# Harvester head for hired machines

**Who and why**
- A machinery-hire firm rents harvesters to thinning contractors.
- Operators change weekly. Heads get knocked against stumps, work in snow and bark, and are repaired beside the track.

**Product**
- A single-grip forestry harvester head with accumulator, rotator and swing link. It fells, delimbs, measures and cross-cuts.
- 200 a year.

**Work**
- Stems from 60 to 450 mm, several small ones held together in thinnings.
- Carry a 500 kg stem clear of the ground, upright or lying.
- Feed at 4 m/s; feed force 17 kN.
- Tip at least 110° from upright.
- Read length in steps of 5 mm or finer, and diameter.
- Carry a litre of each of two marking colours. Pumps and nozzles are ordered later.

**Fits**
- Crane tip with a 45 mm pin.
- Crane supply: 25 MPa, 250 L/min, 24 V, CAN. The crane has its own rotator valve.
- The fleet's 0.404 inch saw chain, limited to 40 m/s.

**Limits**
- 1,200 kg complete.
- 1.5 m wide with everything open, to pass between standing trees.
- Electrics to IP67.
- The cab's stop button cuts the drive to every movement.
- Guarded against chain shot.

**Service**
- Chain, bar and feed parts change with hand tools in the forest.
- Worn joints are renewed without scrapping the structure.

**Cost and maker**
- Middle of the market. A day's standstill hurts the hirer more than a slightly higher price.
- The maker is a heavy steel fabricator with a machine shop.
- Press or forging dies don't pay at this volume.
- The deburring tumbler takes pieces up to 300 mm; longer edges are hand labour.

---

Axes: x across the head, y from the spine's face toward the back, z up from the floor. The stem stands at -y.

**1. What the stem does to the head**
- Hanging load: (1,050 + 500) kg × 9.81 = 15 kN. The bought rotator is rated at 120 kN, which leaves room for snatching.
- Tipping: the greatest torque comes from a 450 mm stem gripped at its middle and held upright, about 0.55 m in front of the tilt pin. 500 × 9.81 × 0.55 = 2.7 kN m. The head's own 790 kg below the pin, at an estimated 0.23 m, adds 1.8. Together 4.5 kN m.
- Oil: 250 L/min must give both speed and force.

**2. Two rollers use all the oil**
- Two 500 cm³ wheel motors at 250 rpm take 2 × 125 L/min. Over 380 mm of teeth, that is π × 0.38 × 250 / 60 = 5.0 m/s.
- Force at the rated torque: 2 × 1,800 / 0.19 = 18.9 kN.
- A third motor of this size would cut the speed to 3.3 m/s. Three smaller ones would only match two, with another arm and hose bundle, and would crowd the measuring wheel.
- Each roller is an open cage of 18 toothed ribs in 12 mm wear steel, slanted 24°, so bark and snow fall through. Five nuts release it.

**3. Short hanging arms keep the head narrow**
- The arms are 281 mm long and turn on pins square to the spine. Fully open, the head is 1.28 m wide, with 522 mm between the teeth. Fully closed, the gap is 31 mm.
- Each arm has an upright 50 mm cylinder. At a reduced 16 MPa it pushes 31.4 kN. Its lever grows from 123 to 212 mm as the arm opens, so heavy stems get the harder grip. One cylinder across the head would have to pass the column, where the measuring wheel lives.
- A 25 mm plate link keeps the arms in step.
- On a 450 mm stem a roller presses with 6.3 kN m / 0.246 m = 26 kN, far in front of its pin. With feed and cylinder loads, I estimate 110 kN on the front bush: 110,000 / (50 × 44) = 50 MPa. That is high, so bushes are pressed in and renewable. Their life is still open: if a trial wears them fast, the front one must be longer, for which the hub has room.

**4. A hollow column**
- Two 10 mm sides join a 20 mm front plate and a 12 mm back plate. The measuring wheel works through the front and comes out at the back.
- The tilt cylinder can bend the column with 11.4 kN m. The sides alone, 134 mm deep beside their notch, see 11,400,000 / (2 × 10 × 134² / 6) = 190 MPa; S355 yields at 355. Front and back plates help, but the notch's corner, the welds and fatigue aren't in this sum; they must be worked out before release.
- A cast spine would need a large pattern and make every hose opening a core. Welded plate suits this shop.

**5. Knives**
- Two upper knives and one lower knife move; the top knife is bolted rigid to roof and post. A floating one would follow a crooked stem better, at the price of another joint.
- They are sand-cast in 42CrMo4. The section runs from a thin edge into a broad flange and a hub. Plate would need many welds there; forging needs dies.
- Each edge is hardened and ground to 45°.
- A 50 mm cylinder on an 80 mm lever gives an upper knife at most 31.4 × 0.08 = 2.5 kN m.

**6. Saw reach and chain speed**
- The 750 mm bar's chain reaches 805 mm from the saw axis. The far side of a 450 mm stem lies at about 690 mm.
- A 13-tooth sprocket at 9,000 rpm gives 150 × 13 × 20.5 mm = 40 m/s, the chain's limit, without a gearbox.
- The motor takes 19 cm³ × 9,000 = 171 L/min, so sawing and feeding take turns. The crane's full 250 L/min would drive the chain at 40 × 250 / 171 = 58 m/s, so a pressure-compensated flow regulator must hold the saw to 160. That gives 40 × 160 / 171 = 37 m/s, and leaves room for the 5% or so by which such regulators stray. Where it sits is still open: the hood leaves only 37 mm behind the saw's valve, too little for a regulator plate under it.
- An 8 mm skirt shields the rear of the sprocket against chain shot. Its right flank reaches down to 44 mm, past the chain at 64 to 70. Cut away toward the front, it would end at 86 mm beside the sprocket and let a broken chain out. The bar doesn't need that room: fully swung out, its chain clears the flank by about 45 mm. The 10 mm wear-steel floor has a 35° lead-in for butts fed down onto it.

**7. Tipping from one side**
- One 70 mm cylinder pushes 96 kN at full pressure. Its lever is 63 mm upright, at most 117 mm midway and 40 mm at 125°. Upright, it gives 96 × 0.063 = 6.0 kN m against the 4.5 needed. A 63 mm bore would give 4.9, too thin for a hanging stem. The price is a base fork 84 mm wide inside, and 190 MPa in the column.
- In the middle it would have to run through the link and cut its webs open, so it sits 184 mm to the right of the link's centre. The price is twist. The link answers with a closed box: 15 mm cheeks and 6 mm webs. Its stress has yet to be calculated.
- The push opens the link's knee, so cheeks and front web sweep round it in a wide curve.
- Polyurethane buffers end the travel. The cylinder has only 2 to 3 mm left there, so a worn buffer must be changed early.

**8. Accumulator under the rotator**
- Its deck lies 1.53 m above the floor, where it holds cut stems higher than the knives could. Both jaws use the same parts, one set turned over.
- Six M16 screws clamp rotator, deck, spacer and link. Dowels carry the torque: 2,500 N m / 0.173 m = 14.5 kN each.

**9. Length, oil and electrics**
- A 170 mm toothed wheel turns a 64-pole-pair ring. Two channels give 534 / 256 = 2.1 mm steps. Magnetic sensors at the upper knives read diameter.
- One iron manifold under the hood carries eight bought valves. Iron bar is milled and drilled; no casting pattern is needed.
- The valve supply runs through the cab's stop loop and then a switch in the control module. If either opens, the spools centre.
- The crane's hoses slide in a sling on the link and hang in a loop, with slack for rotation and tilt. A clamp on the frame takes their pull.
- Two saddle tanks on the link have room for over 1.5 L of colour each. Their floors slope with the lower edge of the link's cheeks and lie wholly above it; with a gentler slope from a lower front, they would hang up to 13 mm below that edge and leave a slot. Their outlets are plugged for now.

**Making**
- Frame, arms and link: laser- or flame-cut S355, bent where needed and welded. Main pin seats are bored after welding, because welding pulls them out of line.
- Roller ribs, saw floor, measuring disc, bar clamp: wear steel.
- Welded-in hubs: turned from hollow bar. Pins: 42CrMo4, induction hardened and ground. Bushes: bronze, or bought composite ones that run dry.
- Hood: 3 mm S235, bent and welded.
- Module case: milled aluminium, anodised.
- Bought: cylinders, motors, rotator, swing link, saw unit, valves, sensors, latches.

**Assembly and service**
1. Brush the edges of plates over 300 mm; tumble the rest.
2. Weld frame and saw box, bore, paint. Do the same for arms, link and accumulator.
3. Slide the measuring unit in from behind.
4. Fit upper knives, top knife, saw, then lower knife.
5. Hang the arms; pin link and cylinders; bolt on the rollers.
6. Mount manifold and module, lay the hoses, hang the hood.
7. Join link, accumulator and rotator; pin them on with the tilt cylinder, and connect their hoses.
8. Hang the head, flush, set pressures and the saw's flow, calibrate.

In the forest, two screws free the bar. The hood opens by four latches with the head tilted. There are 21 grease points: much for hired operators, but the loaded bushes need them.

**Check against the brief**
- Stems to 450 mm: met; saw reach 805 against 690 mm, roller opening 522 mm.
- Stems from 60 mm: rollers met, at 31 mm. Knives should close on about 48 mm; to be tested.
- Several stems held: to be tested.
- 500 kg carried: to be tested. Upright and gripped at its middle, the stem leaves a quarter of the tilt torque to spare; shock or a grip off the middle may still exceed it, and both belong in the test.
- Feed: speed met by the motors, 5.0 m/s before leakage. Force not yet shown: 18.9 kN needs the full 25 MPa at the motors, and hoses and valves may lose a tenth of it at most; that loss is to be worked out. The teeth's grip on bark to be tested.
- Tip: met, 125° between the buffers. With a 500 kg stem gripped at its middle, the cylinder's pull should still hold at least 120°.
- Length steps: met, 2.1 mm. Accuracy of length and diameter: to be tested.
- Colour: met; each tank holds 158 cm² × 9.9 cm, over 1.5 L.
- Crane pin: met, 45 mm. Oil supply: met, the rollers take 250 L/min. 24 V and CAN: not shown; the module's circuit has to be drawn. Chain speed: missed until the saw's flow is regulated.
- Mass: an estimated 1,050 kg against 1,200; to be confirmed on the scales, with oil and hoses.
- Width: met, 1.28 m.
- IP67, stop function: to be tested. The rotator's valve is on the crane, outside the head's valve supply; the hirer must say whether the stop button cuts it too. Chain-shot guard: reaches below the chain on the right too; to be tested. But the chip windows in the long wall and in the plate by the bar's nose start at 70 mm, level with the chain's top, and need baffles first.
- Field service: met for bar, chain and rollers.
- Renewable joints: met where bushes run. The hood's hinges have them too, on plain shanks; steel on steel would wear out the welded leaves.
- Delimbing, knocks, snow and bark: to be tried in the forest.
- Cost: not costed, nor are the shop's hours for 200 a year.

One tight spot remains: the right roller's teeth pass about 7 mm above the lower knife's pin flag. Its screws are therefore countersunk.

**Before a chain runs**

The model below still has the unregulated saw and chip windows without baffles. Both hold up its release, as do the open strength sums for column and link.

design.py (build123d, millimetres) builds the pieces and their assembly, and ends with product, the parts list, where each made piece names the folder of its shop programs. Part 1 of 6:

FILE: design.py
"""Two-roller forestry harvester head with accumulator, rotator and swing link, standing upright on its saw box.

The spine's face is y = 0 and the tree stands at -y. Right is +x; the saw box reaches out to the left.
"""

import math
from collections import namedtuple

from build123d import *


# Pins, bushes and fits
PIN_PLAY = 0.06  # off the pin
PRESS = 0.08  # on the bush
WELD_PLAY = 0.4  # of a cut hole round a welded-in hub
LEAD_IN, LAND = 1, 0.5
EYE_SEAT, CLEVIS_SEAT = 28, 18  # for wrapped composite bushes 25 x 28 x 25 and 16 x 18 x 20
ARM_PIN, KNIFE_PIN, SMALL_PIN, EYE_PIN, CLEVIS_PIN = 50, 40, 30, 25, 16
BUSHES = {ARM_PIN: (58, 74, 44), KNIFE_PIN: (48, 66, 36), SMALL_PIN: (36, 44, 26)}  # seat, flange, length
FLANGE, END_PLAY = 3, 0.5
THRUST = FLANGE + END_PLAY
RAM_BUSHES = {EYE_PIN: (28, 30), SMALL_PIN: (34, 30), KNIFE_PIN: (44, 60), ARM_PIN: (55, 40)}  # seat and length of the wrapped bronze bushes in the cylinders' eyes, ISO 3547
SHIM_D, SHIM_T = {EYE_PIN: 35, SMALL_PIN: 42, KNIFE_PIN: 50}, 2  # a pack of DIN 988 rings, picked on fitting, takes up a welded fork's width
CLIPS = {CLEVIS_PIN: (15.2, 1, 3.7), EYE_PIN: (23.9, 1.2, 4.4), SMALL_PIN: (28.6, 1.5, 5), KNIFE_PIN: (37.5, 1.75, 6)}  # DIN 471: groove, thickness, lugs
PIN_HEADS = {CLEVIS_PIN: (25, 4.5), EYE_PIN: (36, 6), SMALL_PIN: (48, 12), KNIFE_PIN: (52, 8), ARM_PIN: (64, 10)}
PIN_TIP, PIN_THREAD, LOCK_NOTCH = 5, 26, 14
SENSOR_THREAD, GLAND_THREAD = (12, 1), (16, 1.5)
GREASE, GREASE_ANGLE = (8, 1), -25  # nipples M8 x 1
FLAG_T, FLAG_REACH, FLAG_R, FLAG_TAIL_R, FLAG_SINK = 12, 54, 33, 18, 27
DOWEL_D, DOWEL_L, DOWEL_AT, DOWEL_DEPTHS = 8, 16, (13.5, 0), (11, 5.5)  # a spring pin keys each flag to its pin
CROSS_HOLE_D, NIPPLE_THREAD = 4, 10  # a cross hole leads the grease out of a pin
KEEPER_R, KEEPER_LIP, KEEPER_SEAT, KEEPER_ANGLE = 22.5, 2, 16, -110  # a screw holds a timing pin by a lip of its head
CLEAR = {4: 4.5, 5: 5.5, 6: 6.6, 8: 9, 10: 11, 12: 13.5, 16: 17.5, 20: 22}
PITCH = {3: 0.5, 4: 0.7, 5: 0.8, 6: 1, 8: 1.25, 10: 1.5, 12: 1.75, 16: 2, 20: 2.5}

# Frame
FRONT_T, BACK_T, TOP_T, SHELF_T, COLUMN_T = 20, 12, 20, 15, 10
BACK_Y, TOP_Z, SHELF_Z = 203, 1202, 950
REAR_Y, ROOF_Z = BACK_Y + BACK_T, TOP_Z + TOP_T
COLUMN_X, FLANK_X = 83, 378
KNIFE_WINDOW = (42, 313, SHELF_Z + SHELF_T)  # inner x, outer x, sill
WHEEL_WINDOW = (128, 690, 910)  # width, from, to
PAD_T, PAD_BEVEL, RIB_T, RIB_BEVEL = 15, 4, 15, 8
POST, POST_D, POST_Z, POST_THREAD = (355, -48), 80, 1108, 42
POST_SEAM, POST_BOSS, POST_BOSS_Z, POST_BOSS_THREAD = 16, (34, 8), 1164, 24  # the seam over its foot; the boss on its side: diameter, length
CLIP_GUARD = (48, 40, 16)  # a collar round the tip of each arm cylinder's upper pin: outside, bore, length
SENSOR_GUARD, SENSOR_GUARD_Y, SENSOR_GUARD_T, SENSOR_TAB_T = (258, 310, 1162), 22, 15, 10  # from x, to x, underside
SHOULDER_LUG = (-336, 1010, 26, 64)  # x, z, width, height
FLAP_T = 8

# Saw box
FLOOR_T, DECK_Z, DECK_T, WALL_T, LID_Z, VALANCE_Z = 10, 197, 15, 8, 323, 175
DECK_TOP = DECK_Z + DECK_T
WALL_R = 12
LID_FOLD_Y, LID_SLOPE = 265, 36
POD = [(-542, -313), (-487, -335), (-385, -333), (-314, -300), (-271, -227), (-268, -133), (-129, -54), (-COLUMN_X, 0)]
BACK_WALL = [(60, 388), (-528, -50), (-598, -140), (-598, -240), (-550, -315), (-486, -348)]
SKIRT = [(345, -30), (296, 256), (200, 388), (60, 388)]
SKIRT_FLARE, SKIRT_HEM = 34, (44, 44, 36, 16)
BOX_POST, BOX_POST_D = (-483, -361), 36
POST_TAB, POST_TAB_Z, POST_TAB_ANGLE = (48, 20, 12), 120, 10  # reach, width, thickness
LID_PLUGS = [(-519, -300), (-493, -74)]  # plugged until the nozzles for marking colour are ordered
FLOOR_FRONT = [(-345, -386), (-281, -227, 120), (-276, -127, 60), (-135, -46, 120), (-70, 6, 60), (20, 12, 100), (104, 30)]  # behind the deck's edge, out of the stem's way
FLOOR_LAND, FLOOR_LEAD_IN = 3, 35  # the height and the rise of the lead-in along it
GUSSETS, GUSSET_T = (70, 280), 12  # along the long wall

# Saw
SAW, BAR_ANGLE, SAW_SWING = (180, 176), 207, 83
BAR_Z, BAR_T, BAR_LENGTH, BAR_TAIL, NOSE_R = 64, 6, 750, 48, 30
SPROCKET_R, CHAIN_DEPTH = 39, 7
SAW_RING_D, SAW_BOLT_CIRCLE, SAW_RING_Z = 232, 206, 115
SAW_NOSE_D, SAW_EAR_R, SAW_EAR_ANGLE, SAW_MOTOR_TOP = 100, 70, 112, 392
BAR_BOLTS, HOLDER_REACH, CLAMP_T = (110, 170), 200, 10  # the holder swings clear of a stem of 600
SAW_BEARING, SAW_BEARING_Z = (62, 44, 35, 14), 90  # 6007: outside, shoulder, bore, width
CAP_FLATS, CAP_Z, CAP_T = 150, 300, 4

# Knives
KNIFE, KNIFE_HUB_D, KNIFE_HUB_L = (208, 80), 84, 126
KNIFE_BOSS_D = 76
KNIFE_BOSS_L = TOP_Z - SHELF_Z - SHELF_T - KNIFE_HUB_L - 2 * THRUST
LEFT_KNIFE_Z = SHELF_Z + SHELF_T + THRUST
RIGHT_KNIFE_Z = LEFT_KNIFE_Z + KNIFE_BOSS_L
KNIFE_RANGE = (-4, 80)
EDGE_RISE, EDGE_STOCK = 45, 1  # the ground bevel of all four knives, and what it takes off the cast height
UPPER_BEVEL, LOWER_BEVEL, TOP_BEVEL = (82, 15), (143, 20), (88, 0)  # the height of its foot, and how far it swings out toward a hub
SENSOR_ANGLE, SENSOR_R, SENSOR_H = 20, 62, 16
SCALE_RUN_ON = 6  # degrees by which a scale runs on past its sensor at each end of the knife's range
PARTING, DRAFT, STOCK = 24, 1.5, 3
LEVER_R, LEVER_ANGLE, LEVER_Z, LEVER_T = 80, 130, 22, 25
KNIFE_ANCHOR = (131, 158)
HUB_RELIEF = 4  # a chamfer on the left knife's hub, which turns under the anchor of the right knife's cylinder
# Along the stem face, from the pivot: x, y, underside, edge, wall, width over the flange, edge's land
KNIFE_ROWS = [(-20, 0, 4, 120, 36, 42, 24), (-12, -62, 6, 119, 30, 38, 12), (28, -130, 12, 114, 24, 38, 4), (92, -206, 16, 106, 21, 50, 3), (140, -286, 16, 100, 19, 60, 3),
              (142, -366, 16, 98, 18, 58, 3), (108, -446, 16, 96, 16, 46, 3), (62, -514, 16, 90, 13, 26, 3)]
LOWER_KNIFE, LOWER_RANGE = (275, -95), (-8, 88)
LOWER_HUB_Z, LOWER_HUB_L, LOWER_PARTING = DECK_TOP + THRUST, 166, 124
BRACKET_Z, BRACKET_T = LOWER_HUB_Z + LOWER_HUB_L + THRUST, 15
LOWER_LEVER_R, LOWER_LEVER_ANGLE, LOWER_LEVER_Z = 90, -8, 242
LOWER_ANCHOR = (249, 268)
LOWER_ROWS = [(-12, 12, 80, 160, 36, 44, 24), (-78, -22, 86, 162, 28, 66, 10), (-165, -34, 96, 164, 19, 82, 3), (-262, -14, 110, 165, 18, 76, 3),
              (-345, 24, 120, 165, 17, 60, 3), (-402, 62, 121, 164, 16, 42, 3), (-430, 88, 121, 162, 13, 24, 3)]
TOP_KNIFE_R, TOP_KNIFE_Y = 180, -208
TOP_KNIFE_ROWS = [(64, 94, 36), (48, 101, 48), (32, 110, 56), (16, 121, 60), (0, 131, 60)]  # angle from the middle, height, width of the foot
TOP_KNIFE_BOLTS, TOP_FOOT_T, TOP_ARM_T = [(-62, 48), (62, 48)], 22, 54
TOP_PARTING, FOOT_SEAT, POST_SEAT = 4, (32, 20), (34, 32)  # the seats of the screws: diameter, height

# Roller arms
ARM, ROLLER = (278, 891), (288, 610)
ARM_RANGE = (-17, 36)
ARM_HUB_D, ARM_HUB_Y, HUB_WRAP = 80, FRONT_T + THRUST, 56
ARM_HUB_L = BACK_Y - FRONT_T - 2 * THRUST
ARM_R, BAND_T, BAND_END = 152, 8, -110
ARM_FRONT_Y, ARM_FRONT_T, ARM_BACK_Y, ARM_BACK_T = 28, 15, 132, 8
GUARD_Y, GUARD_T = -30, 8
ARM_EYE, ARM_ANCHOR = (455, 716), (406, 1133)
LUG_T, LUG_GAP = 20, 36
ARM_FLAG_ANGLE, EYE_LOCK_ANGLES = 52, (180, 200)
TIMING_R, TIMING_ANGLES, TIMING_Y, TIMING_T, TIMING_EYE_R, TIMING_PLAY = 70, (95, -67), 148, 10, 27, 0.75
MOTOR_SPIGOT, MOTOR_FLANGE, MOTOR_BOLT_CIRCLE, MOTOR_BOLTS, MOTOR_FLANGE_T = 150, 204, 182, 6, 20
MOTOR_REAR = 112

# Rollers
ROLLER_FRONT, ROLLER_REAR, HUB_FACE = -265, -42, -135
RING_OD, RING_ID, RING_T, DISC_D, DISC_T = 305, 245, 15, 272, 12
REAR_RING_OD, REAR_RING_ID, REAR_RING_Y, REAR_RING_T = 300, 250, -66, 10
RIBS, RIB_SLANT, RIB_PLATE, TEETH, TOOTH = 18, 24, 12, 10, 14
TIP_R = 190
PILOT, STUD_CIRCLE, STUDS, STUD_L = 94, 140, 5, 36  # five-stud wheel flange, 5 x 140, M16
NUT_FLANGE = (34.5, 2.4, 16)  # diameter, rim, height of the whole nut

# Measuring unit
WHEEL, WHEEL_D, WHEEL_T, WHEEL_TEETH = (48, 792), 170, 8, 26
WHEEL_HUB_D, WHEEL_SPIGOT, WHEEL_SCREWS = 110, 70, 88
MEASURE_PIVOT, MEASURE_X, MEASURE_T, MEASURE_RANGE = (56, 620), -58, 20, (-15, 9)
MEASURE_EYE, MEASURE_ANCHOR, HEEL_R = (116, 620), (185, 800), 17
BEARING_X, BEARING_W, BEARING_OD, BEARING_ID, BEARING_SHOULDER = -19, 15, 52, 25, 33.6  # 6205-2RS
SEAL = (47, 30, 7)  # shaft seal, DIN 3760: outside, bore, width
SMALL_HUB_D = 46
BRIDGE_SCREWS = [(x, z) for x in (-94, 94) for z in (792, 818)]

# Tilt link
LINK_X, ROTATOR_Y = -28, 130
TILT, TILT_RANGE = (305, 695), 125
LINK_HALF, CHEEK_T, WEB_T = 110, 15, 6
HEAD_Z, HEAD_T, HEAD_BORE, SPACER_T, FACING = 1377, 79, 130, 78, 1  # both are faced from 80 mm plate
LINK_TOP, LINK_BACK = HEAD_Z + HEAD_T, 600
TILT_HUB_L, CHEEK_EYE_R = 2 * LINK_HALF + 16, 62
TILT_LUG_X = (LINK_X - TILT_HUB_L / 2 - THRUST - LUG_T, LINK_X + TILT_HUB_L / 2 + THRUST)
TILT_ANCHOR, TILT_EYE, TILT_RAM_X, TILT_BASE_W = (329, 580), (540, 1140), 155.5, 82
SOCKET_D, SOCKET_DEPTH, SOCKET_STANDS, STUD_THREAD = 84, 100, 8, 40  # the socket of the rod's stud
BUFFER_X, BUFFER_D, BUFFER_H, BUFFER_SEAT_T, STOP_PAD_T, STOP_T = -88, 70, 25, 15, 12, 20
TANK_HALF, TANK_T, TANK_LID_T, TANK_TOP = 164, 4, 6, 1428
TANK_FRONT, TANK_KNEE, TANK_LOW, TANK_FALL = 256, 330, 1380, 0.28  # the floor follows the cheeks' lower edge, and lies above it
SHIELD_X, SHIELD_T, RAIL_D = 184, 8, 22
SHIELD_SCREWS = [(375, 1402), (555, 1402)]
SLING_X, SLING_EYE, SLING_EYE_D, SLING_EYE_T, SLING_LINK = 35, (624, 1340), 18, 8, (6, 18, 42)  # the chain that carries the crane's hoses: wire, width, pitch
ROTATOR_BOLT_CIRCLE, ROTATOR_BOLTS = 173, 6  # rotator flange, 6 x M16 on 173
FLANGE_DOWEL = (16, 50, 20)  # two pairs on the bolt circle carry its torque: diameter, length, depth in the spacer

# Accumulator: the left side is the right side turned over about the deck's middle line
ACC_Z, ACC_T = LINK_TOP + SPACER_T, 15
ACC_TOP, ACC_MID = ACC_Z + ACC_T, ACC_Z + ACC_T / 2
ACC_PIVOT, ACC_EYE, ACC_ANCHOR, FINGER = (232, -42), (258, 20), (213, 343), (326, -157)
ACC_RANGE, FINGER_RANGE = 100, 60
DECK_TEETH, DECK_TEETH_R, DECK_TOOTH, DECK_TOOTH_ANGLE = 8, 700, 8, 1.5  # each side; their tips stand in line with the top knife
DECK_RIB, DECK_RIB_H = (168, 380), (60, 42)  # its tail; its height at the hub and at the tail
JAW_Z, JAW_T, JAW_GAP = 1505, 15, 110
ACC_HUB_D, ACC_HUB_L = 60, JAW_GAP - 2 * THRUST
ACC_RAM_Z, ACC_EYE_W = 1589, 30
FINGER_Z, FINGER_T, FINGER_HUB_R, NOTCH_R = 1595, 15, 48, 36
COIL_R, COIL_WIRE, COIL_PITCH, COIL_Z, COIL_LEG = 28, 6, 6.8, 1527, 62
PEGS = ((54, 160), (60, -95))  # radius and direction from the finger's pin: on the arm, on the finger
COVER_HALF, COVER_T, COVER_Y, COVER_TOP = 96, 4, (258, 496), 1708
COVER_SCREWS = [(412, 1596), (412, 1624)]
ACC_VALVE_H, ACC_VALVE_SCREWS = 88, [(-55, 330), (55, 330)]

# Rotator and swing link
ROTATOR_D, SWING_Z, CRANE_Z, SWING_PIN = 226, 1880, 2140, 45

# Hood
HOOD_T, HOOD_R = 3, 6
HOOD_Z, HOOD_SHOULDER, HOOD_TOP = 894, 1166, 1196
HOOD_X, HOOD_CORNER, HOOD_SIDE_X, HOOD_Y, HOOD_BACK = 412, 376, 386, 218, 436
HOOD_LIP = 24
CHIN_X, CHIN = 222, [(HOOD_BACK, 965), (275, 779), (228, 779)]
HUMP_X, HUMP_LEAN = 222, 0.42
HUMP = [(200, 1238), (390, 1288), (430, 1236), (430, HOOD_TOP + HOOD_T)]
HINGE_X, HINGE_Y, KNUCKLE_D, KNUCKLE_L, HINGE_T, HINGE_BORE = 297, 200, 26, 30, 8, 12.5
HINGE_SEAT = 14  # for wrapped composite bushes 12 x 14 x 8
HUMP_EAR_X, HUMP_KNUCKLE_THREAD, HUMP_SHOULDER = 186, 10, 10  # the hump's own hinges, in line with those; hump and hood open as one
HOOD_RANGE = 100
LATCH_Z, LATCH_SCREWS, CATCH_Y, CATCH_T = (955, 1100), (245, 271), 184, 20
LOOP_PIVOT, LOOP_D, LOOP_THROW, LOOP_SWING = (268, 6.5), 7, 10, 40
HANDLE, HANDLE_D, HANDLE_BEND = (-300, 916, 130, 48), 12, 24  # x, z, width, reach
STRUT_X, STRUT_FOOT, STRUT_HEAD, STRUT_LUG_T = 354, (238, 920), (255, 1155), 8
STRUT_TUBE, STRUT_ROD, STRUT_CLOSED, STRUT_STROKE, STRUT_EYE = 18, 8, 235, 150, (16, 10)
CLAMP_AT, CLAMP_Z, HOSE_CLAMP_T, BUNDLE_D, CLAMP_EAR = (-240, 330), 732, 20, 92, 22  # holds the crane's hoses to the frame

# Valves and control module
BLOCK, BLOCK_Z = (610, 100, 132), 1040
GALLERY_D, GALLERY_Z, GALLERY_Y = 26, 24, 25
G_QUARTER, G_THREE_EIGHTHS, G_HALF, G_THREE_QUARTERS, G_ONE = (13.16, 1.337), (16.66, 1.337), (20.96, 1.814), (26.44, 1.814), (33.25, 2.309)  # ISO 228
BLOCK_SCREWS = [(x, z) for x in (-291, 291) for z in (-52, 52)]
# The valves' faces, in x and z from each one's middle: ISO 4401-07 (NG16) for saw and rollers, ISO 4401-03 (NG6) for the cylinders
LARGE_PORTS = {"P": (20.7, -0.8), "T": (20.7, -32.5), "A": (-20.6, -16.7), "B": (-20.6, 15.1)}
LARGE_SCREWS, LARGE_SIDE_SCREWS, LARGE_PINS = [(x, z) for x in (35, -34.9) for z in (-50.8, 50.8)], [(36.6, -16.7), (-36.5, -0.8)], [(35, 25.8), (-34.9, -32.5)]
SMALL_PORTS = {"P": (-10.4, 0), "T": (10.4, 0), "A": (0, -8.8), "B": (0, 8.7)}
SMALL_SCREWS, SMALL_PINS = [(15.5, -21.5), (16.25, 19), (-16.25, 19), (-15.5, -21.5)], [(-16.25, 11.5)]
LARGE_STATIONS = {"left roller": -214, "saw": -13, "right roller": 238}
SMALL_STATIONS = {"saw feed": -141, "knives": -91, "lower knife": 60, "tilt": 110, "arms": 160}
TOP_STATIONS = ("knives", "arms")  # the others have their ports below
PORT_ROWS, PORT_SLANT = (81, 51), 30  # the large work holes lean apart, which leaves a spanner room between their hose ends
VALVE_H, MAIN_VALVE_H, HOSE_END_H, MOTOR_END_H, BANJO_RISE, BANJO_REACH = 45, 84, 30, 40, 14, 26
TRAY_Z, TRAY_T = 1168, 6
CASE, CASE_WALL, CASE_FLOOR, CASE_LID_T = (230, 140, 36), 14, 4, 4
GASKET_T, GASKET_W, REBATE = 3, 4, 2
CASE_Y = 300
BOARD, BOARD_R, BOARD_Z = (196, 106, 1.6), 5, 9
BOARD_SCREWS = [(x, y) for x in (-92, 92) for y in (-47, 47)]
LID_SCREWS = [(x, y) for x in (-110.5, 110.5) for y in (-52, 52)]
CASE_SCREWS = [(x, y) for x in (-110.5, 110.5) for y in (-46, 46)]
GLANDS, GLAND_Z, PLUG_X = [(1, -26), (1, 26), (-1, -26), (-1, 26)], 23, 76  # side, y

# Cylinders. Each stroke is its axis's range, and ends in a cushion. Pins and eyes' widths are those at the base and on the rod; a fork has the depth of its rod's throat
Ram = namedtuple("Ram", "bore rod tube pins closed stroke neck eyes throat", defaults=[0])  # neck: from the tube's end to the rod's pin, closed
RAMS = {
    "arm": Ram(50, 30, 64, (EYE_PIN, EYE_PIN), 302, 160, 41, (34, 34)),
    "knife": Ram(50, 28, 60, (EYE_PIN, EYE_PIN), 284, 107, 67, (52, 52), 56),
    "lower": Ram(50, 28, 60, (EYE_PIN, EYE_PIN), 277, 127, 50, (52, 52), 42),
    "tilt": Ram(70, 35, 80, (KNIFE_PIN, ARM_PIN), 389, 212, 54, (TILT_BASE_W, 40)),
    "accumulator": Ram(40, 22, 54, (SMALL_PIN, SMALL_PIN), 326, 103, 49, (ACC_EYE_W, ACC_EYE_W)),
    "measuring": Ram(25, 16, 35, (CLEVIS_PIN, CLEVIS_PIN), 179, 23, 44, (38, 38), 26),
}
RAM_PARTS = {25: (6, 16), 40: (8, 20), 50: (8, 22), 70: (12, 30)}  # end cap and piston; the gland takes the rest of the tube, 34 at the least
FORK_CHEEKS = {EYE_PIN: 12, CLEVIS_PIN: 8}
RAM_GUARD, RAM_GUARD_T = (170, 48, 30), 3  # length, inside width, depth
GUARD_BOLT = (140, -17)  # along the guard, and under its back
OIL_BAR, GRIP_BAR = 250, 160  # the pump, and the reduced pressure of arms, knives and jaws


def polar(r, angle, about=(0, 0)):
    return (about[0] + r * math.cos(math.radians(angle)), about[1] + r * math.sin(math.radians(angle)))


def heading(a, b):
    return math.degrees(math.atan2(b[1] - a[1], b[0] - a[0]))


def flip(p):
    return (-p[0], *p[1:])


def both_halves(points):
    return points + [flip(p) for p in reversed(points) if p[0]]


def rounded_edges(points, closed=True):
    """Lines and arcs through corners (x, y) or (x, y, radius)."""
    at, ends = [Vector(*p[:2]) for p in points], []
    for k, p in enumerate(points):
        if len(p) < 3 or not p[2] or (not closed and k in (0, len(points) - 1)):
            ends.append([at[k]])
            continue
        a, b = (at[k - 1] - at[k]).normalized(), (at[(k + 1) % len(at)] - at[k]).normalized()
        half = math.acos(a.dot(b)) / 2
        ends.append([at[k] + a * p[2] / math.tan(half), at[k] + (a + b).normalized() * p[2] * (1 / math.sin(half) - 1), at[k] + b * p[2] / math.tan(half)])
    edges = []
    for k, end in enumerate(ends):
        if len(end) == 3:
            edges.append(Edge.make_three_point_arc(*end))
        if closed or k < len(ends) - 1:
            edges.append(Edge.make_line(end[-1], ends[(k + 1) % len(ends)][0]))
    return edges


def facing_up(face):
    return face if face.normal_at().Z > 0 else -face


def outline(points):
    return facing_up(Face(Wire(rounded_edges(points))))


def belt(*circles):
    """The outline of a band laid anticlockwise round circles (x, y, radius)."""
    ways = [heading(a, b) - math.degrees(math.acos((a[2] - b[2]) / math.dist(a[:2], b[:2]))) for a, b in zip(circles, circles[1:] + circles[:1])]
    edges = []
    for k, c in enumerate(circles):
        before, after, other = ways[k - 1], ways[k], circles[(k + 1) % len(circles)]
        edges.append(Edge.make_three_point_arc(*(polar(c[2], a, c) for a in (before, before + (after - before) % 360 / 2, after))))
        edges.append(Edge.make_line(polar(c[2], after, c), polar(other[2], after, other)))
    return facing_up(Face(Wire(edges)))


def beside(points, gap):
    """The open polyline that runs so far to the left of this one."""
    ways = [heading(a, b) for a, b in zip(points, points[1:])]
    turns = [(a, (b - a + 180) % 360 - 180) for a, b in zip(ways[:1] + ways, ways + ways[-1:])]
    return [polar(gap / math.cos(math.radians(turn / 2)), way + turn / 2 + 90, p) for p, (way, turn) in zip(points, turns)]


def strip(points, t, r):
    """The section of a bent strip: one face follows the points, the metal lies to their left, r is the inside radius, or a list with one for each bend."""
    radii = [0, *(r if isinstance(r, list) else [r] * (len(points) - 2)), 0]
    left = [0, *((b[0] - a[0]) * (c[1] - b[1]) > (b[1] - a[1]) * (c[0] - b[0]) for a, b, c in zip(points, points[1:], points[2:])), 0]
    near = [(*p, radius + t * turn) for p, turn, radius in zip(points, left, radii)]
    far = [(*p, radius + t * (not turn)) for p, turn, radius in zip(beside(points, t), left, radii)]
    return outline([near[0][:2], *near[1:-1], near[-1][:2], far[-1][:2], *far[-2:0:-1], far[0][:2]])


def folded(facets, t, r, inside):
    """Sheet folded round a convex room. Facets are its inner faces, each sharing a fold with the one before; inside is a point of the room."""
    faces, normals, bends = [[Vector(p) for p in f] for f in facets], [], []
    for f in faces:
        n = sum((a.cross(b) for a, b in zip(f, f[1:] + f[:1])), Vector()).normalized()
        normals.append(n if n.dot(f[0] - Vector(inside)) > 0 else -n)
    for k in range(1, len(facets)):
        a, b = (Vector(p) for p in facets[k] if p in facets[k - 1])
        n, m = normals[k - 1], normals[k]
        centre = a - (n + m) * r / (1 + n.dot(m))
        for j, normal in ((k - 1, n), (k, m)):
            faces[j] = [p + centre + normal * r - a if Vector(q) in (a, b) else p for p, q in zip(faces[j], facets[j])]
        arcs = [Edge.make_three_point_arc(*(centre + w * s for w in (n, (n + m).normalized(), m))) for s in (r, r + t)]
        bends.append(Solid.extrude(Face(Wire([*arcs, *(Edge.make_line(arcs[0] @ e, arcs[1] @ e) for e in (0, 1))])), b - a))
    flats = [Solid.extrude(Face(Wire.make_polygon(f)), n * t) for f, n in zip(faces, normals)]
    return flats[0].fuse(*flats[1:], *bends, tol=1e-4).clean()


def cut_holes(d, places):
    with Locations(*[p[:2] for p in places]):
        Circle(d / 2, mode=Mode.SUBTRACT)


def cut_window(x0, x1, y0, y1, r):
    with Locations(((x0 + x1) / 2, (y0 + y1) / 2)):
        RectangleRounded(x1 - x0, y1 - y0, r, mode=Mode.SUBTRACT)


def rod(d, a, b, mode=Mode.ADD):
    add(Solid.make_cylinder(d / 2, math.dist(a, b), Plane(a, z_dir=Vector(b) - Vector(a))), mode=mode)


def bore(d, a, b):
    rod(d, a, b, Mode.SUBTRACT)


def blind_hole(d, a, b):
    """A drilled hole with its point."""
    bore(d, a, b)
    add(Solid.make_cone(d / 2, 0, d * 0.18, Plane(b, z_dir=Vector(b) - Vector(a))), mode=Mode.SUBTRACT)


def block(x0, x1, y0, y1, z0, z1, r=0, mode=Mode.ADD):
    box = Solid.make_box(x1 - x0, y1 - y0, z1 - z0, Plane((x0, y0, z0)))
    add(box.fillet(r, box.edges().filter_by(Axis.Z)) if r else box, mode=mode)


def half_section(points):
    """A turned piece's half section (radius, z), standing on the z axis."""
    return Plane.XZ.location * outline(points)


def circle_of(count, d, start=0, about=(0, 0)):
    return [polar(d / 2, start + 360 * k / count, about) for k in range(count)]


def upright(y):
    """For a plate drawn in x and z, with its front face toward -y: it is placed by its back face."""
    return Plane.XZ.offset(-y).location


def sideways(x):
    """For a plate drawn in y and z, from x toward +x."""
    return Plane.YZ.offset(x).location


def aim(at, way, x=None):
    """Puts a piece's origin at a point, with its z axis along a direction."""
    return Plane(at, x_dir=x, z_dir=way).location


def plane_through(a, b, c):
    return Plane(a, x_dir=Vector(b) - Vector(a), z_dir=(Vector(b) - Vector(a)).cross(Vector(c) - Vector(a)))


def laid_flat(points):
    """The outline of a slanted plate in its own plane, which passes through its first three corners."""
    return outline([tuple(plane_through(*points[:3]).to_local_coords(Vector(p)))[:2] for p in points])


X, Y, Z = Vector(1, 0, 0), Vector(0, 1, 0), Vector(0, 0, 1)
SIDES = (1, -1)


# ---------------------------------------------------------------- pins, bushes and hubs

def make_sleeve(outer, inner, length):
    with BuildPart() as sleeve:
        with BuildSketch():
            Circle(outer / 2)
            Circle(inner / 2, mode=Mode.SUBTRACT)
        extrude(amount=length)
        chamfer(sleeve.edges().filter_by(GeomType.CIRCLE), LEAD_IN)
    return sleeve.part


def make_bush(pin):
    """The flange's underside is z = 0; the body points to -z. The bore closes by the interference when the bush is pressed in."""
    seat, flange, length = BUSHES[pin]
    r, o, c = (pin + PRESS) / 2, (seat + PRESS) / 2, LEAD_IN / 2
    with BuildPart() as bush:
        revolve(half_section([(r + c, -length), (o - c, -length), (o, -length + 3 * c), (o, 0), (flange / 2, 0), (flange / 2, FLANGE), (r + c, FLANGE), (r, FLANGE - c), (r, -length + c)]), Axis.Z)
    return bush.part


def make_flag_pin(d, length):
    """The tapped end, which carries the flag, is z = 0."""
    r = (d - PIN_PLAY) / 2
    with BuildPart() as pin:
        revolve(half_section([(0, 0), (r - LEAD_IN, 0), (r, -LEAD_IN), (r, -length + 4), (r - 1.5, -length), (0, -length)]), Axis.Z)
        blind_hole(12, (0, 0, 0), (0, 0, -PIN_THREAD))
        bore(DOWEL_D, DOWEL_AT + (0,), DOWEL_AT + (-DOWEL_DEPTHS[0],))
    return pin.part


def clip_groove(d, z):
    """The corners of a DIN 471 groove that starts at z, going down."""
    groove, thick, _ = CLIPS[d]
    r = (d - PIN_PLAY) / 2
    return [(r, z), (groove / 2, z), (groove / 2, z - thick - 0.1), (r, z - thick - 0.1), (r, z - PIN_TIP + LEAD_IN), (r - LEAD_IN, z - PIN_TIP), (0, z - PIN_TIP)]


def lock_reach(d):
    """The head of a screw stands in a notch of the pin's head, so far from its axis, and keeps it from turning."""
    return PIN_HEADS[d][0] / 2 + 3


def grease_way(top, z):
    """From a nipple in a pin's end at top to a cross hole at z, which lies square to the load."""
    way = math.copysign(1, z - top)
    bore(GREASE[0], (0, 0, top), (0, 0, top + way * NIPPLE_THREAD))
    blind_hole(GREASE[0] - GREASE[1], (0, 0, top), (0, 0, z + way * CROSS_HOLE_D))
    bore(CROSS_HOLE_D, (0, 0, z), (ARM_PIN, 0, z))


def pin_head(d):
    head, height = PIN_HEADS[d]
    return [(0, height), (head / 2 - LEAD_IN, height), (head / 2, height - LEAD_IN), (head / 2, 0), ((d - PIN_PLAY) / 2, 0)]


def make_headed_pin(d, grip, locked=True, greased_at=None):
    height = PIN_HEADS[d][1]
    with BuildPart() as pin:
        revolve(half_section([*pin_head(d), *clip_groove(d, -grip - 0.2)]), Axis.Z)
        if locked:
            bore(LOCK_NOTCH, (lock_reach(d), 0, 0), (lock_reach(d), 0, height))
        if greased_at:
            grease_way(height, greased_at)
    return pin.part


def make_pin_flag():
    with BuildPart() as flag:
        with BuildSketch():
            add(belt((0, 0, FLAG_R), (FLAG_REACH, 0, FLAG_TAIL_R)))
            cut_holes(CLEAR[12], [(FLAG_REACH, 0)])
        extrude(amount=FLAG_T)
        with Locations((0, 0, FLAG_T)):
            CounterSinkHole(CLEAR[12] / 2, FLAG_SINK / 2, counter_sink_angle=90)
        bore(DOWEL_D, DOWEL_AT + (0,), DOWEL_AT + (DOWEL_DEPTHS[1],))
    return flag.part


def make_lower_pin_flag():
    with BuildPart() as flag:
        add(make_pin_flag())
        with Locations((FLAG_REACH, 0, FLAG_T)):  # the right roller's teeth pass over this flag, so the screw in its tail lies flush too
            CounterSinkHole(CLEAR[12] / 2, FLAG_SINK / 2, counter_sink_angle=90)
    return flag.part


ARM_GRIP, FORK_GRIP, TIMING_GRIP, JAW_GRIP = 2 * LUG_T + LUG_GAP, RAMS["knife"].eyes[0], 2 * (TIMING_T + TIMING_PLAY) + LEVER_T, JAW_GAP + 2 * JAW_T
CLEVIS_GRIP = RAMS["measuring"].eyes[0]
OUTER_LUG_X = TILT_RAM_X + TILT_BASE_W / 2 + 1
TILT_GRIP = OUTER_LUG_X + LUG_T - TILT_LUG_X[1]
TILT_EYE_ROOM = RAMS["tilt"].eyes[1] + 1
SOCKET_X = (LINK_X - LINK_HALF - SOCKET_STANDS, TILT_RAM_X - TILT_EYE_ROOM / 2)
ACC_STUD_RISE = ACC_RAM_Z - ACC_EYE_W / 2 - 0.5 - ACC_TOP
MEASURE_HUB_L = 2 * (COLUMN_X - COLUMN_T - THRUST)
EYE_BOSS_D, SHIELD_BOSS_D = 42, 32
DECK_STUD_D, DECK_SPIGOT, DECK_STUD_THREAD = 50, 36, 30
DECK_STUD_TIP = -ACC_STUD_RISE - ACC_EYE_W - 1 - PIN_TIP
# Where the cross holes lie, under each pin's head or shoulder
EYE_GREASE_Z, JAW_GREASE_Z, BASE_GREASE_Z, STUD_GREASE_Z, DECK_GREASE_Z = -ARM_GRIP / 2, ACC_RAM_Z - JAW_Z - JAW_GRIP, TILT_RAM_X - OUTER_LUG_X - LUG_T, -TILT_EYE_ROOM / 2, ACC_TOP - ACC_RAM_Z
EYE_BOSS_L = (ACC_RAM_Z - ACC_EYE_W / 2 - 1 - JAW_Z - JAW_T, JAW_Z + JAW_T + JAW_GAP - ACC_RAM_Z - ACC_EYE_W / 2 - 1)


def make_large_bush():
    return make_bush(ARM_PIN)


def make_knife_bush():
    return make_bush(KNIFE_PIN)


def make_small_bush():
    return make_bush(SMALL_PIN)


def make_arm_pin():
    return make_flag_pin(ARM_PIN, PAD_T + REAR_Y)


def make_tilt_pin():
    return make_flag_pin(ARM_PIN, TILT_LUG_X[1] + LUG_T - TILT_LUG_X[0])


def make_knife_pin():
    return make_flag_pin(KNIFE_PIN, ROOF_Z - SHELF_Z)


def make_lower_knife_pin():
    return make_flag_pin(KNIFE_PIN, BRACKET_Z + BRACKET_T - DECK_Z)


def make_eye_pin():
    return make_headed_pin(EYE_PIN, ARM_GRIP + SHIM_T, greased_at=EYE_GREASE_Z)


def make_fork_pin():
    return make_headed_pin(EYE_PIN, FORK_GRIP, locked=False)


def make_clevis_pin():
    return make_headed_pin(CLEVIS_PIN, CLEVIS_GRIP, locked=False)


def make_timing_pin():
    """It is put in, and held, from the back alone."""
    r, height = (EYE_PIN - PIN_PLAY) / 2, PIN_HEADS[EYE_PIN][1]
    with BuildPart() as pin:
        revolve(half_section([*pin_head(EYE_PIN), (r, LEAD_IN - TIMING_GRIP - 2), (r - LEAD_IN, -TIMING_GRIP - 2), (0, -TIMING_GRIP - 2)]), Axis.Z)
        bore(KEEPER_SEAT, (KEEPER_R, 0, KEEPER_LIP), (KEEPER_R, 0, height))
    return pin.part


def make_jaw_pin():
    return make_headed_pin(SMALL_PIN, JAW_GRIP + SHIM_T, greased_at=JAW_GREASE_Z)


def make_measuring_pin():
    return make_headed_pin(SMALL_PIN, 2 * COLUMN_X + SHIM_T)


def make_tilt_base_pin():
    return make_headed_pin(KNIFE_PIN, TILT_GRIP + SHIM_T, greased_at=BASE_GREASE_Z)


def make_tilt_stud():
    """One diameter from the rod's eye to the floor of its socket, against which a screw draws it."""
    r, length = (ARM_PIN - PIN_PLAY) / 2, TILT_EYE_ROOM + SOCKET_DEPTH
    with BuildPart() as stud:
        revolve(half_section([*pin_head(ARM_PIN), (r, 4 - length), (r - 1.5, -length), (0, -length)]), Axis.Z)
        blind_hole(16, (0, 0, -length), (0, 0, STUD_THREAD - length))
        grease_way(PIN_HEADS[ARM_PIN][1], STUD_GREASE_Z)
    return stud.part


def make_stud_socket():
    """Welded into both cheeks of the tilt link; its mouth is z = 0."""
    r, length, c = SOCKET_D / 2, SOCKET_X[1] - SOCKET_X[0], LEAD_IN
    with BuildPart() as socket:
        revolve(half_section([(ARM_PIN / 2 + c, 0), (r - 3, 0), (r, -3), (r, c - length), (r - c, -length), (CLEAR[16] / 2, -length), (CLEAR[16] / 2, -SOCKET_DEPTH), (ARM_PIN / 2, -SOCKET_DEPTH), (ARM_PIN / 2, -c)]), Axis.Z)
    return socket.part


def make_deck_stud():
    """Bolted to the deck: the spigot points to +z, the journal to -z."""
    spigot, top = (DECK_SPIGOT - PIN_PLAY) / 2, ACC_T - 1
    with BuildPart() as stud:
        revolve(half_section([(0, top), (spigot - LEAD_IN, top), (spigot, top - LEAD_IN), (spigot, 0), (DECK_STUD_D / 2, 0), (DECK_STUD_D / 2, -ACC_STUD_RISE), ((SMALL_PIN - PIN_PLAY) / 2, -ACC_STUD_RISE),
                              *clip_groove(SMALL_PIN, DECK_STUD_TIP + PIN_TIP)]), Axis.Z)
        blind_hole(16, (0, 0, top), (0, 0, top - DECK_STUD_THREAD))
        grease_way(DECK_STUD_TIP, DECK_GREASE_Z)
    return stud.part


def bush_seats(pin, length):
    """The hollow of a long hub: a seat at each end, and a land between them."""
    r, depth = BUSHES[pin][0] / 2, BUSHES[pin][2] + 2
    half = [(0, 0), (r + LEAD_IN, 0), (r, LEAD_IN), (r, depth), (r - LAND, depth)]
    return half_section(half + [(x, length - z) for x, z in half[::-1]])


def make_greased_hub(length):
    with BuildPart() as hub:
        Cylinder(ARM_HUB_D / 2, length, align=(Align.CENTER, Align.CENTER, Align.MIN))
        chamfer(hub.edges().filter_by(GeomType.CIRCLE), LEAD_IN)
        revolve(bush_seats(ARM_PIN, length), Axis.Z, mode=Mode.SUBTRACT)
        bore(GREASE[0], (0, 0, length / 2), (ARM_HUB_D, 0, length / 2))
    return hub.part


def make_arm_hub():
    return make_greased_hub(ARM_HUB_L)


def make_tilt_hub():
    return make_greased_hub(TILT_HUB_L)


def make_knife_boss():
    return make_sleeve(KNIFE_BOSS_D, KNIFE_PIN, KNIFE_BOSS_L)


def make_deck_hub():
    return make_sleeve(ACC_HUB_D, BUSHES[SMALL_PIN][0], ACC_HUB_L)


def make_finger_hub():
    return make_sleeve(SMALL_HUB_D, BUSHES[SMALL_PIN][0], ACC_HUB_L)


def make_measuring_hub():
    with BuildPart() as hub:
        add(make_sleeve(SMALL_HUB_D, BUSHES[SMALL_PIN][0], MEASURE_HUB_L))
        bore(GREASE[0], (0, 0, MEASURE_HUB_L / 2), (SMALL_HUB_D, 0, MEASURE_HUB_L / 2))
    return hub.part


def make_long_eye_boss():
    return make_sleeve(EYE_BOSS_D, SMALL_PIN, EYE_BOSS_L[0])


def make_short_eye_boss():
    return make_sleeve(EYE_BOSS_D, SMALL_PIN, EYE_BOSS_L[1])


def make_hinge_knuckle():
    return make_sleeve(KNUCKLE_D, HINGE_BORE, KNUCKLE_L)


def make_shield_boss():
    with BuildPart() as boss:
        Cylinder(SHIELD_BOSS_D / 2, SHIELD_X - TANK_HALF - TANK_T, align=(Align.CENTER, Align.CENTER, Align.MIN))
        chamfer(boss.edges().filter_by(GeomType.CIRCLE), LEAD_IN)
        Hole(6)
    return boss.part


def make_clip_guard():
    return make_sleeve(*CLIP_GUARD)


def make_post_boss():
    return make_sleeve(POST_BOSS[0], CLEAR[12], POST_BOSS[1])


# ---------------------------------------------------------------- frame

ARM_PIVOTS = [ARM, flip(ARM)]
TIMING_PINS = [polar(TIMING_R, angle, pivot) for angle, pivot in zip(TIMING_ANGLES, ARM_PIVOTS)]
KNIFE_FLAG_ANGLE, LOWER_FLAG_ANGLE, TILT_FLAG_ANGLE, TILT_LOCK_ANGLE = 62, 140, 215, 160
ARM_FLAG_BOLT, KNIFE_FLAG_BOLT = polar(FLAG_REACH, ARM_FLAG_ANGLE, ARM), polar(FLAG_REACH, KNIFE_FLAG_ANGLE, KNIFE)
LOWER_FLAG_BOLT, TILT_FLAG_BOLT = polar(FLAG_REACH, LOWER_FLAG_ANGLE, LOWER_KNIFE), polar(FLAG_REACH, TILT_FLAG_ANGLE, TILT)
MANIFOLD_SCREWS = [(x, BLOCK_Z + z) for x, z in BLOCK_SCREWS]
TILT_SWITCH = polar(CHEEK_EYE_R + 8, 82, TILT)
EAR_R = 33
MEASURE_LOCK, TILT_LOCK = polar(lock_reach(SMALL_PIN), 0, MEASURE_PIVOT), polar(lock_reach(KNIFE_PIN), TILT_LOCK_ANGLE, TILT_ANCHOR)
ANCHOR_LOCK, EYE_LOCK = (polar(lock_reach(EYE_PIN), angle, p) for angle, p in zip(EYE_LOCK_ANGLES, (ARM_ANCHOR, ARM_EYE)))
KEEPERS = [polar(KEEPER_R, angle + KEEPER_ANGLE, p) for angle, p in zip(TIMING_ANGLES, TIMING_PINS)]
SENSOR_SCREWS = [polar(SENSOR_R + r, SENSOR_ANGLE, KNIFE) for r in (-7, 9)]


def make_front_plate():
    """The spine with its two shoulders, which carry the roller arms and their cylinders."""
    inner, outer, sill = KNIFE_WINDOW
    width, low, high = WHEEL_WINDOW
    half = [(COLUMN_X, DECK_TOP), (COLUMN_X, 640, 150), (176, 856, 45), (300, 822, 62), (358, 900, 90), (358, ARM_ANCHOR[1] - EAR_R, 8), (ARM_ANCHOR[0] + EAR_R, ARM_ANCHOR[1] - EAR_R, EAR_R - 1),
            (ARM_ANCHOR[0] + EAR_R, 1162, 20), (FLANK_X, TOP_Z), (outer, TOP_Z), (outer, sill, 25), (inner, sill, 18), (inner, 1176, 30), (inner + 24, TOP_Z)]
    with BuildPart() as plate:
        with BuildSketch():
            add(outline(both_halves(half)))
            cut_window(-width / 2, width / 2, low, high, 24)
            cut_holes(ARM_PIN, ARM_PIVOTS)
            cut_holes(EYE_PIN, [ARM_ANCHOR, flip(ARM_ANCHOR)])
        extrude(amount=FRONT_T)
    return plate.part


def make_back_plate():
    left, right = TILT_LUG_X[0] - 12, OUTER_LUG_X + LUG_T + 8
    with BuildPart() as plate:
        with BuildSketch():
            add(outline([(COLUMN_X, DECK_TOP), (COLUMN_X, 478, 30), (right, 500, 20), (right, 660, 30), (150, 720, 30), (150, 790, 30), (330, 830, 40), (FLANK_X, 920), (FLANK_X, TOP_Z),
                         (-FLANK_X, TOP_Z), (-FLANK_X, 920), (-330, 846, 30), (-205, 846, 20), (left, 790, 20), (left, 515, 30), (-COLUMN_X, 450, 40), (-COLUMN_X, DECK_TOP)]))
            cut_window(-COLUMN_X + COLUMN_T, COLUMN_X - COLUMN_T, 580, 935, 12)  # the measuring unit goes in here
            add(outline(both_halves([(225, 960, 16), (225, 1190, 16), (126, 1190, 12), (126, 1158, 12)])), mode=Mode.SUBTRACT)  # knife cylinders and their hoses
            for side in SIDES:
                cut_window(side * 335 - 27, side * 335 + 27, 1084, 1170, 20)  # hoses of the arm cylinders
            cut_holes(ARM_PIN, ARM_PIVOTS)
            add(belt((*TIMING_PINS[0], 20), (*KEEPERS[0], 10)), mode=Mode.SUBTRACT)  # lets the timing link's pin and its screw in
            cut_holes(10, MANIFOLD_SCREWS)
            cut_holes(8, BRIDGE_SCREWS)
        extrude(amount=BACK_T)
    return plate.part


def make_top_plate():
    with BuildPart() as plate:
        with BuildSketch():
            add(outline([(FLANK_X, REAR_Y), (-FLANK_X, REAR_Y), (-FLANK_X, -22), (-200, -22, 40), (-130, 0, 40), (270, 0, 30), (POST[0] - 38, POST[1] - 10), (FLANK_X, POST[1])]))
            with Locations(POST):
                Circle(POST_D / 2)
            cut_holes(KNIFE_PIN, [KNIFE, flip(KNIFE)])
            cut_holes(12, [KNIFE_FLAG_BOLT, flip(KNIFE_FLAG_BOLT)])
            cut_holes(16, TOP_KNIFE_BOLTS)
            cut_holes(CLEAR[20], [POST])
            cut_holes(CLEAR[5], SENSOR_SCREWS)
        extrude(amount=TOP_T)
    return plate.part


def make_shelf():
    half = [(350, FRONT_T), (350, BACK_Y), (325, BACK_Y), (325, 121, 16), (COLUMN_X, 121, 8), (COLUMN_X, BACK_Y)]
    with BuildPart() as plate:
        with BuildSketch():
            add(outline(both_halves(half)))
            cut_holes(KNIFE_PIN, [KNIFE, flip(KNIFE)])
            cut_holes(CLEAR[5], [flip(p) for p in SENSOR_SCREWS])
        extrude(amount=SHELF_T)
    return plate.part


def make_column_side(side):
    """The left one is a wall of the chain-oil tank."""
    with BuildPart() as plate:
        with BuildSketch():
            add(outline([(FRONT_T, DECK_TOP), (BACK_Y, DECK_TOP), (BACK_Y, 832), (154, 832, 12), (154, SHELF_Z), (FRONT_T, SHELF_Z)]))  # notched for the timing link
            cut_holes(SMALL_PIN, [MEASURE_PIVOT])
            if side > 0:
                cut_window(76, 190, 240, 400, 20)  # hoses of the saw and the lower knife
                cut_holes(8, [MEASURE_LOCK])
        extrude(amount=COLUMN_T)
    return plate.part


def make_right_column_side():
    return make_column_side(1)


def make_left_column_side():
    return make_column_side(-1)


def make_pivot_pad():
    with BuildPart() as pad:
        with BuildSketch():
            add(belt((172, 908, 9), (*ARM, 46), (*ARM_FLAG_BOLT, 23)))
            cut_holes(ARM_PIN, [ARM])
            cut_holes(12, [ARM_FLAG_BOLT])
        extrude(amount=PAD_T)
        chamfer(pad.faces().sort_by(Axis.Z)[-1].outer_wire().edges(), PAD_BEVEL)
    return pad.part


def make_wear_rib(corners):
    with BuildPart() as rib:
        with BuildSketch():
            add(outline(corners))
        extrude(amount=RIB_T)
        chamfer(rib.edges().group_by(Axis.Z)[-1], RIB_BEVEL)
    return rib.part


UPPER_RIB, LOWER_RIB = [(0, 925), (32, 985), (32, 1200), (-32, 1200), (-32, 985)], both_halves([(52, 390, 30), (52, 676, 30)])


def make_upper_wear_rib():
    return make_wear_rib(UPPER_RIB)


def make_lower_wear_rib():
    return make_wear_rib(LOWER_RIB)

def make_knife_post():
    length, r, z = TOP_Z - POST_Z, POST_D / 2, POST_BOSS_Z - POST_Z
    with BuildPart() as post:
        revolve(half_section([(0, 0), (r - 6, 0), (r, 6), (r, POST_SEAM), (r - 1, POST_SEAM), (r - 1, POST_SEAM + 2), (r, POST_SEAM + 2), (r, length - LEAD_IN), (r - LEAD_IN, length), (0, length)]), Axis.Z)
        blind_hole(20, (0, 0, length), (0, 0, length - POST_THREAD))
        blind_hole(12, (r, 0, z), (r - POST_BOSS_THREAD, 0, z))
    return post.part


SENSOR_GUARD_SCREWS = [(x, SENSOR_GUARD[2] + 18) for x in (SENSOR_GUARD[0] + 12, SENSOR_GUARD[1] - 12)]


def make_guard_plate(t, top, hole):
    left, right, low = SENSOR_GUARD
    with BuildPart() as plate:
        with BuildSketch():
            add(outline([(left, low, 10), (right, low, 10), (right, top), (left, top)]))
            cut_holes(hole, SENSOR_GUARD_SCREWS)
        extrude(amount=t)
    return plate.part


def make_sensor_guard():
    """Takes the knocks in front of the right knife's sensor."""
    return make_guard_plate(SENSOR_GUARD_T, TOP_Z - 2, CLEAR[10])


def make_sensor_tab():
    return make_guard_plate(SENSOR_TAB_T, TOP_Z, 10)


def make_shoulder_lug():
    with BuildPart() as lug:
        with BuildSketch():
            with Locations(SHOULDER_LUG[:2]):
                SlotOverall(SHOULDER_LUG[3], SHOULDER_LUG[2], rotation=90)
        extrude(amount=PAD_T)
    return lug.part


def make_anchor_lug():
    """Hangs from the top plate, behind the arm cylinder's eye."""
    x, z = ARM_ANCHOR
    with BuildPart() as lug:
        with BuildSketch():
            add(outline([(x + 30, z - 30, 29), (x + 30, 1160, 20), (FLANK_X, TOP_Z), (320, TOP_Z), (ANCHOR_WEB_X - 6, z - 30, 10)]))
            cut_holes(EYE_PIN, [ARM_ANCHOR])
            cut_holes(8, [ANCHOR_LOCK])
        extrude(amount=LUG_T)
    return lug.part


ANCHOR_WEB_X, ANCHOR_WEB_T = 340, 15


def make_anchor_web():
    """Ties an anchor lug to the front plate."""
    with BuildPart() as web:
        with BuildSketch():
            add(outline([(FRONT_T, 1110), (FRONT_T + LUG_GAP, 1110), (FRONT_T + LUG_GAP, TOP_Z), (FRONT_T, TOP_Z)]))
        extrude(amount=ANCHOR_WEB_T)
    return web.part


def make_knife_anchor():
    """Ties a knife cylinder's base to the other knife's boss and to the back plate."""
    with BuildPart() as lug:
        with BuildSketch():
            add(outline([(KNIFE_ANCHOR[0] - 25, KNIFE_ANCHOR[1] - 25, 24), (176, 128), (186, 100), (236, 100), (290, BACK_Y), (226, BACK_Y), (190, 184), (KNIFE_ANCHOR[0] - 25, 184, 24)]))
            cut_holes(KNIFE_BOSS_D + WELD_PLAY, [KNIFE])
            cut_holes(EYE_SEAT, [KNIFE_ANCHOR])
        extrude(amount=LEVER_T)
    return lug.part


SHIELD_PLATE_T, INNER_SHIELD_Y, OUTER_SHIELD_Y = 5, 62, 106


def make_knife_shield(x0, x1):
    """Keeps twigs and snow from the knife cylinders."""
    with BuildPart() as plate:
        with BuildSketch():
            add(outline([(x0, SHELF_Z + SHELF_T), (x1, SHELF_Z + SHELF_T), (x1, TOP_Z), (x0, TOP_Z)]))
        extrude(amount=SHIELD_PLATE_T)
    return plate.part


def make_inner_shield():
    return make_knife_shield(-112, 112)


def make_outer_shield():
    return make_knife_shield(292, 342)


def make_flank_plate():
    with BuildPart() as plate:
        with BuildSketch():
            add(outline([(150, 925, 12), (REAR_Y, 925), (REAR_Y, 1192), (150, 1192)]))
        extrude(amount=HOOD_SIDE_X - FLANK_X)
    return plate.part


def make_latch_catch():
    """Seen from above, on the right flank: a hook that opens forward, and a heel against which the latch draws the hood."""
    x, y = HOOD_SIDE_X, CATCH_Y
    with BuildPart() as catch:
        with BuildSketch():
            add(outline([(x, y), (x + 15, y), (x + 17, y - 8, 1), (x + 25, y - 8, 2), (x + 25, y + 10, 6), (x + 8, HOOD_Y), (x, HOOD_Y)]))
        extrude(amount=CATCH_T)
    return catch.part


def make_flap():
    """Sheds twigs off the top of the arm cylinder. Drawn in x and z."""
    with BuildPart() as flap:
        with BuildSketch():
            add(strip([(FLANK_X, 1214), (412, 1204), (446, 1168)], FLAP_T, 12))
        extrude(amount=190)
    return flap.part


def make_tilt_lug():
    with BuildPart() as lug:
        with BuildSketch():
            add(outline([(REAR_Y, 528), (TILT_BEAM[0] + 6, 528, 12), (TILT[0] + 54, 645, 48), (TILT[0] + 54, 778, 40), (TILT[0] + 2, 778, 12), (TILT[0] - 20, 770, 12), (REAR_Y, 770)]))
            cut_holes(ARM_PIN, [TILT])
            cut_holes(12, [TILT_FLAG_BOLT, TILT_SWITCH])
        extrude(amount=LUG_T)
    return lug.part


def make_ram_side_lug():
    with BuildPart() as lug:
        with BuildSketch():
            add(outline([(REAR_Y, 490), (TILT_ANCHOR[0] + 44, 548, 40), (TILT[0] + 54, 742, 45), (TILT[0] - 30, 760, 30), (REAR_Y, 760)]))
            cut_holes(ARM_PIN, [TILT])
            cut_holes(KNIFE_PIN, [TILT_ANCHOR])
        extrude(amount=LUG_T)
    return lug.part


def make_outer_lug():
    y, z = TILT_ANCHOR
    with BuildPart() as lug:
        with BuildSketch():
            add(outline([(REAR_Y, 512), (y + 40, z - 36, 36), (y + 40, z + 36, 36), (REAR_Y, 650)]))
            cut_holes(KNIFE_PIN, [TILT_ANCHOR])
            cut_holes(8, [TILT_LOCK])
        extrude(amount=LUG_T)
    return lug.part


TILT_BEAM = (265, 535, 40)  # its back, its underside, its thickness


def make_tilt_beam():
    """Joins the feet of both tilt lugs across the column, so that the back plate isn't bent."""
    with BuildPart() as beam:
        with BuildSketch():
            add(outline([(TILT_LUG_X[0] + LUG_T, REAR_Y), (TILT_LUG_X[1], REAR_Y), (TILT_LUG_X[1], TILT_BEAM[0]), (TILT_LUG_X[0] + LUG_T, TILT_BEAM[0])]))
        extrude(amount=TILT_BEAM[2])
    return beam.part


LUG_BLOCK_T = OUTER_LUG_X - TILT_LUG_X[1] - LUG_T


def make_lug_block():
    """Makes one fork of the two lugs at the tilt cylinder's base."""
    with BuildPart() as spacer:
        with BuildSketch():
            add(outline([(REAR_Y, 520), (275, 532, 10), (275, 628, 10), (REAR_Y, 640)]))
        extrude(amount=LUG_BLOCK_T)
    return spacer.part
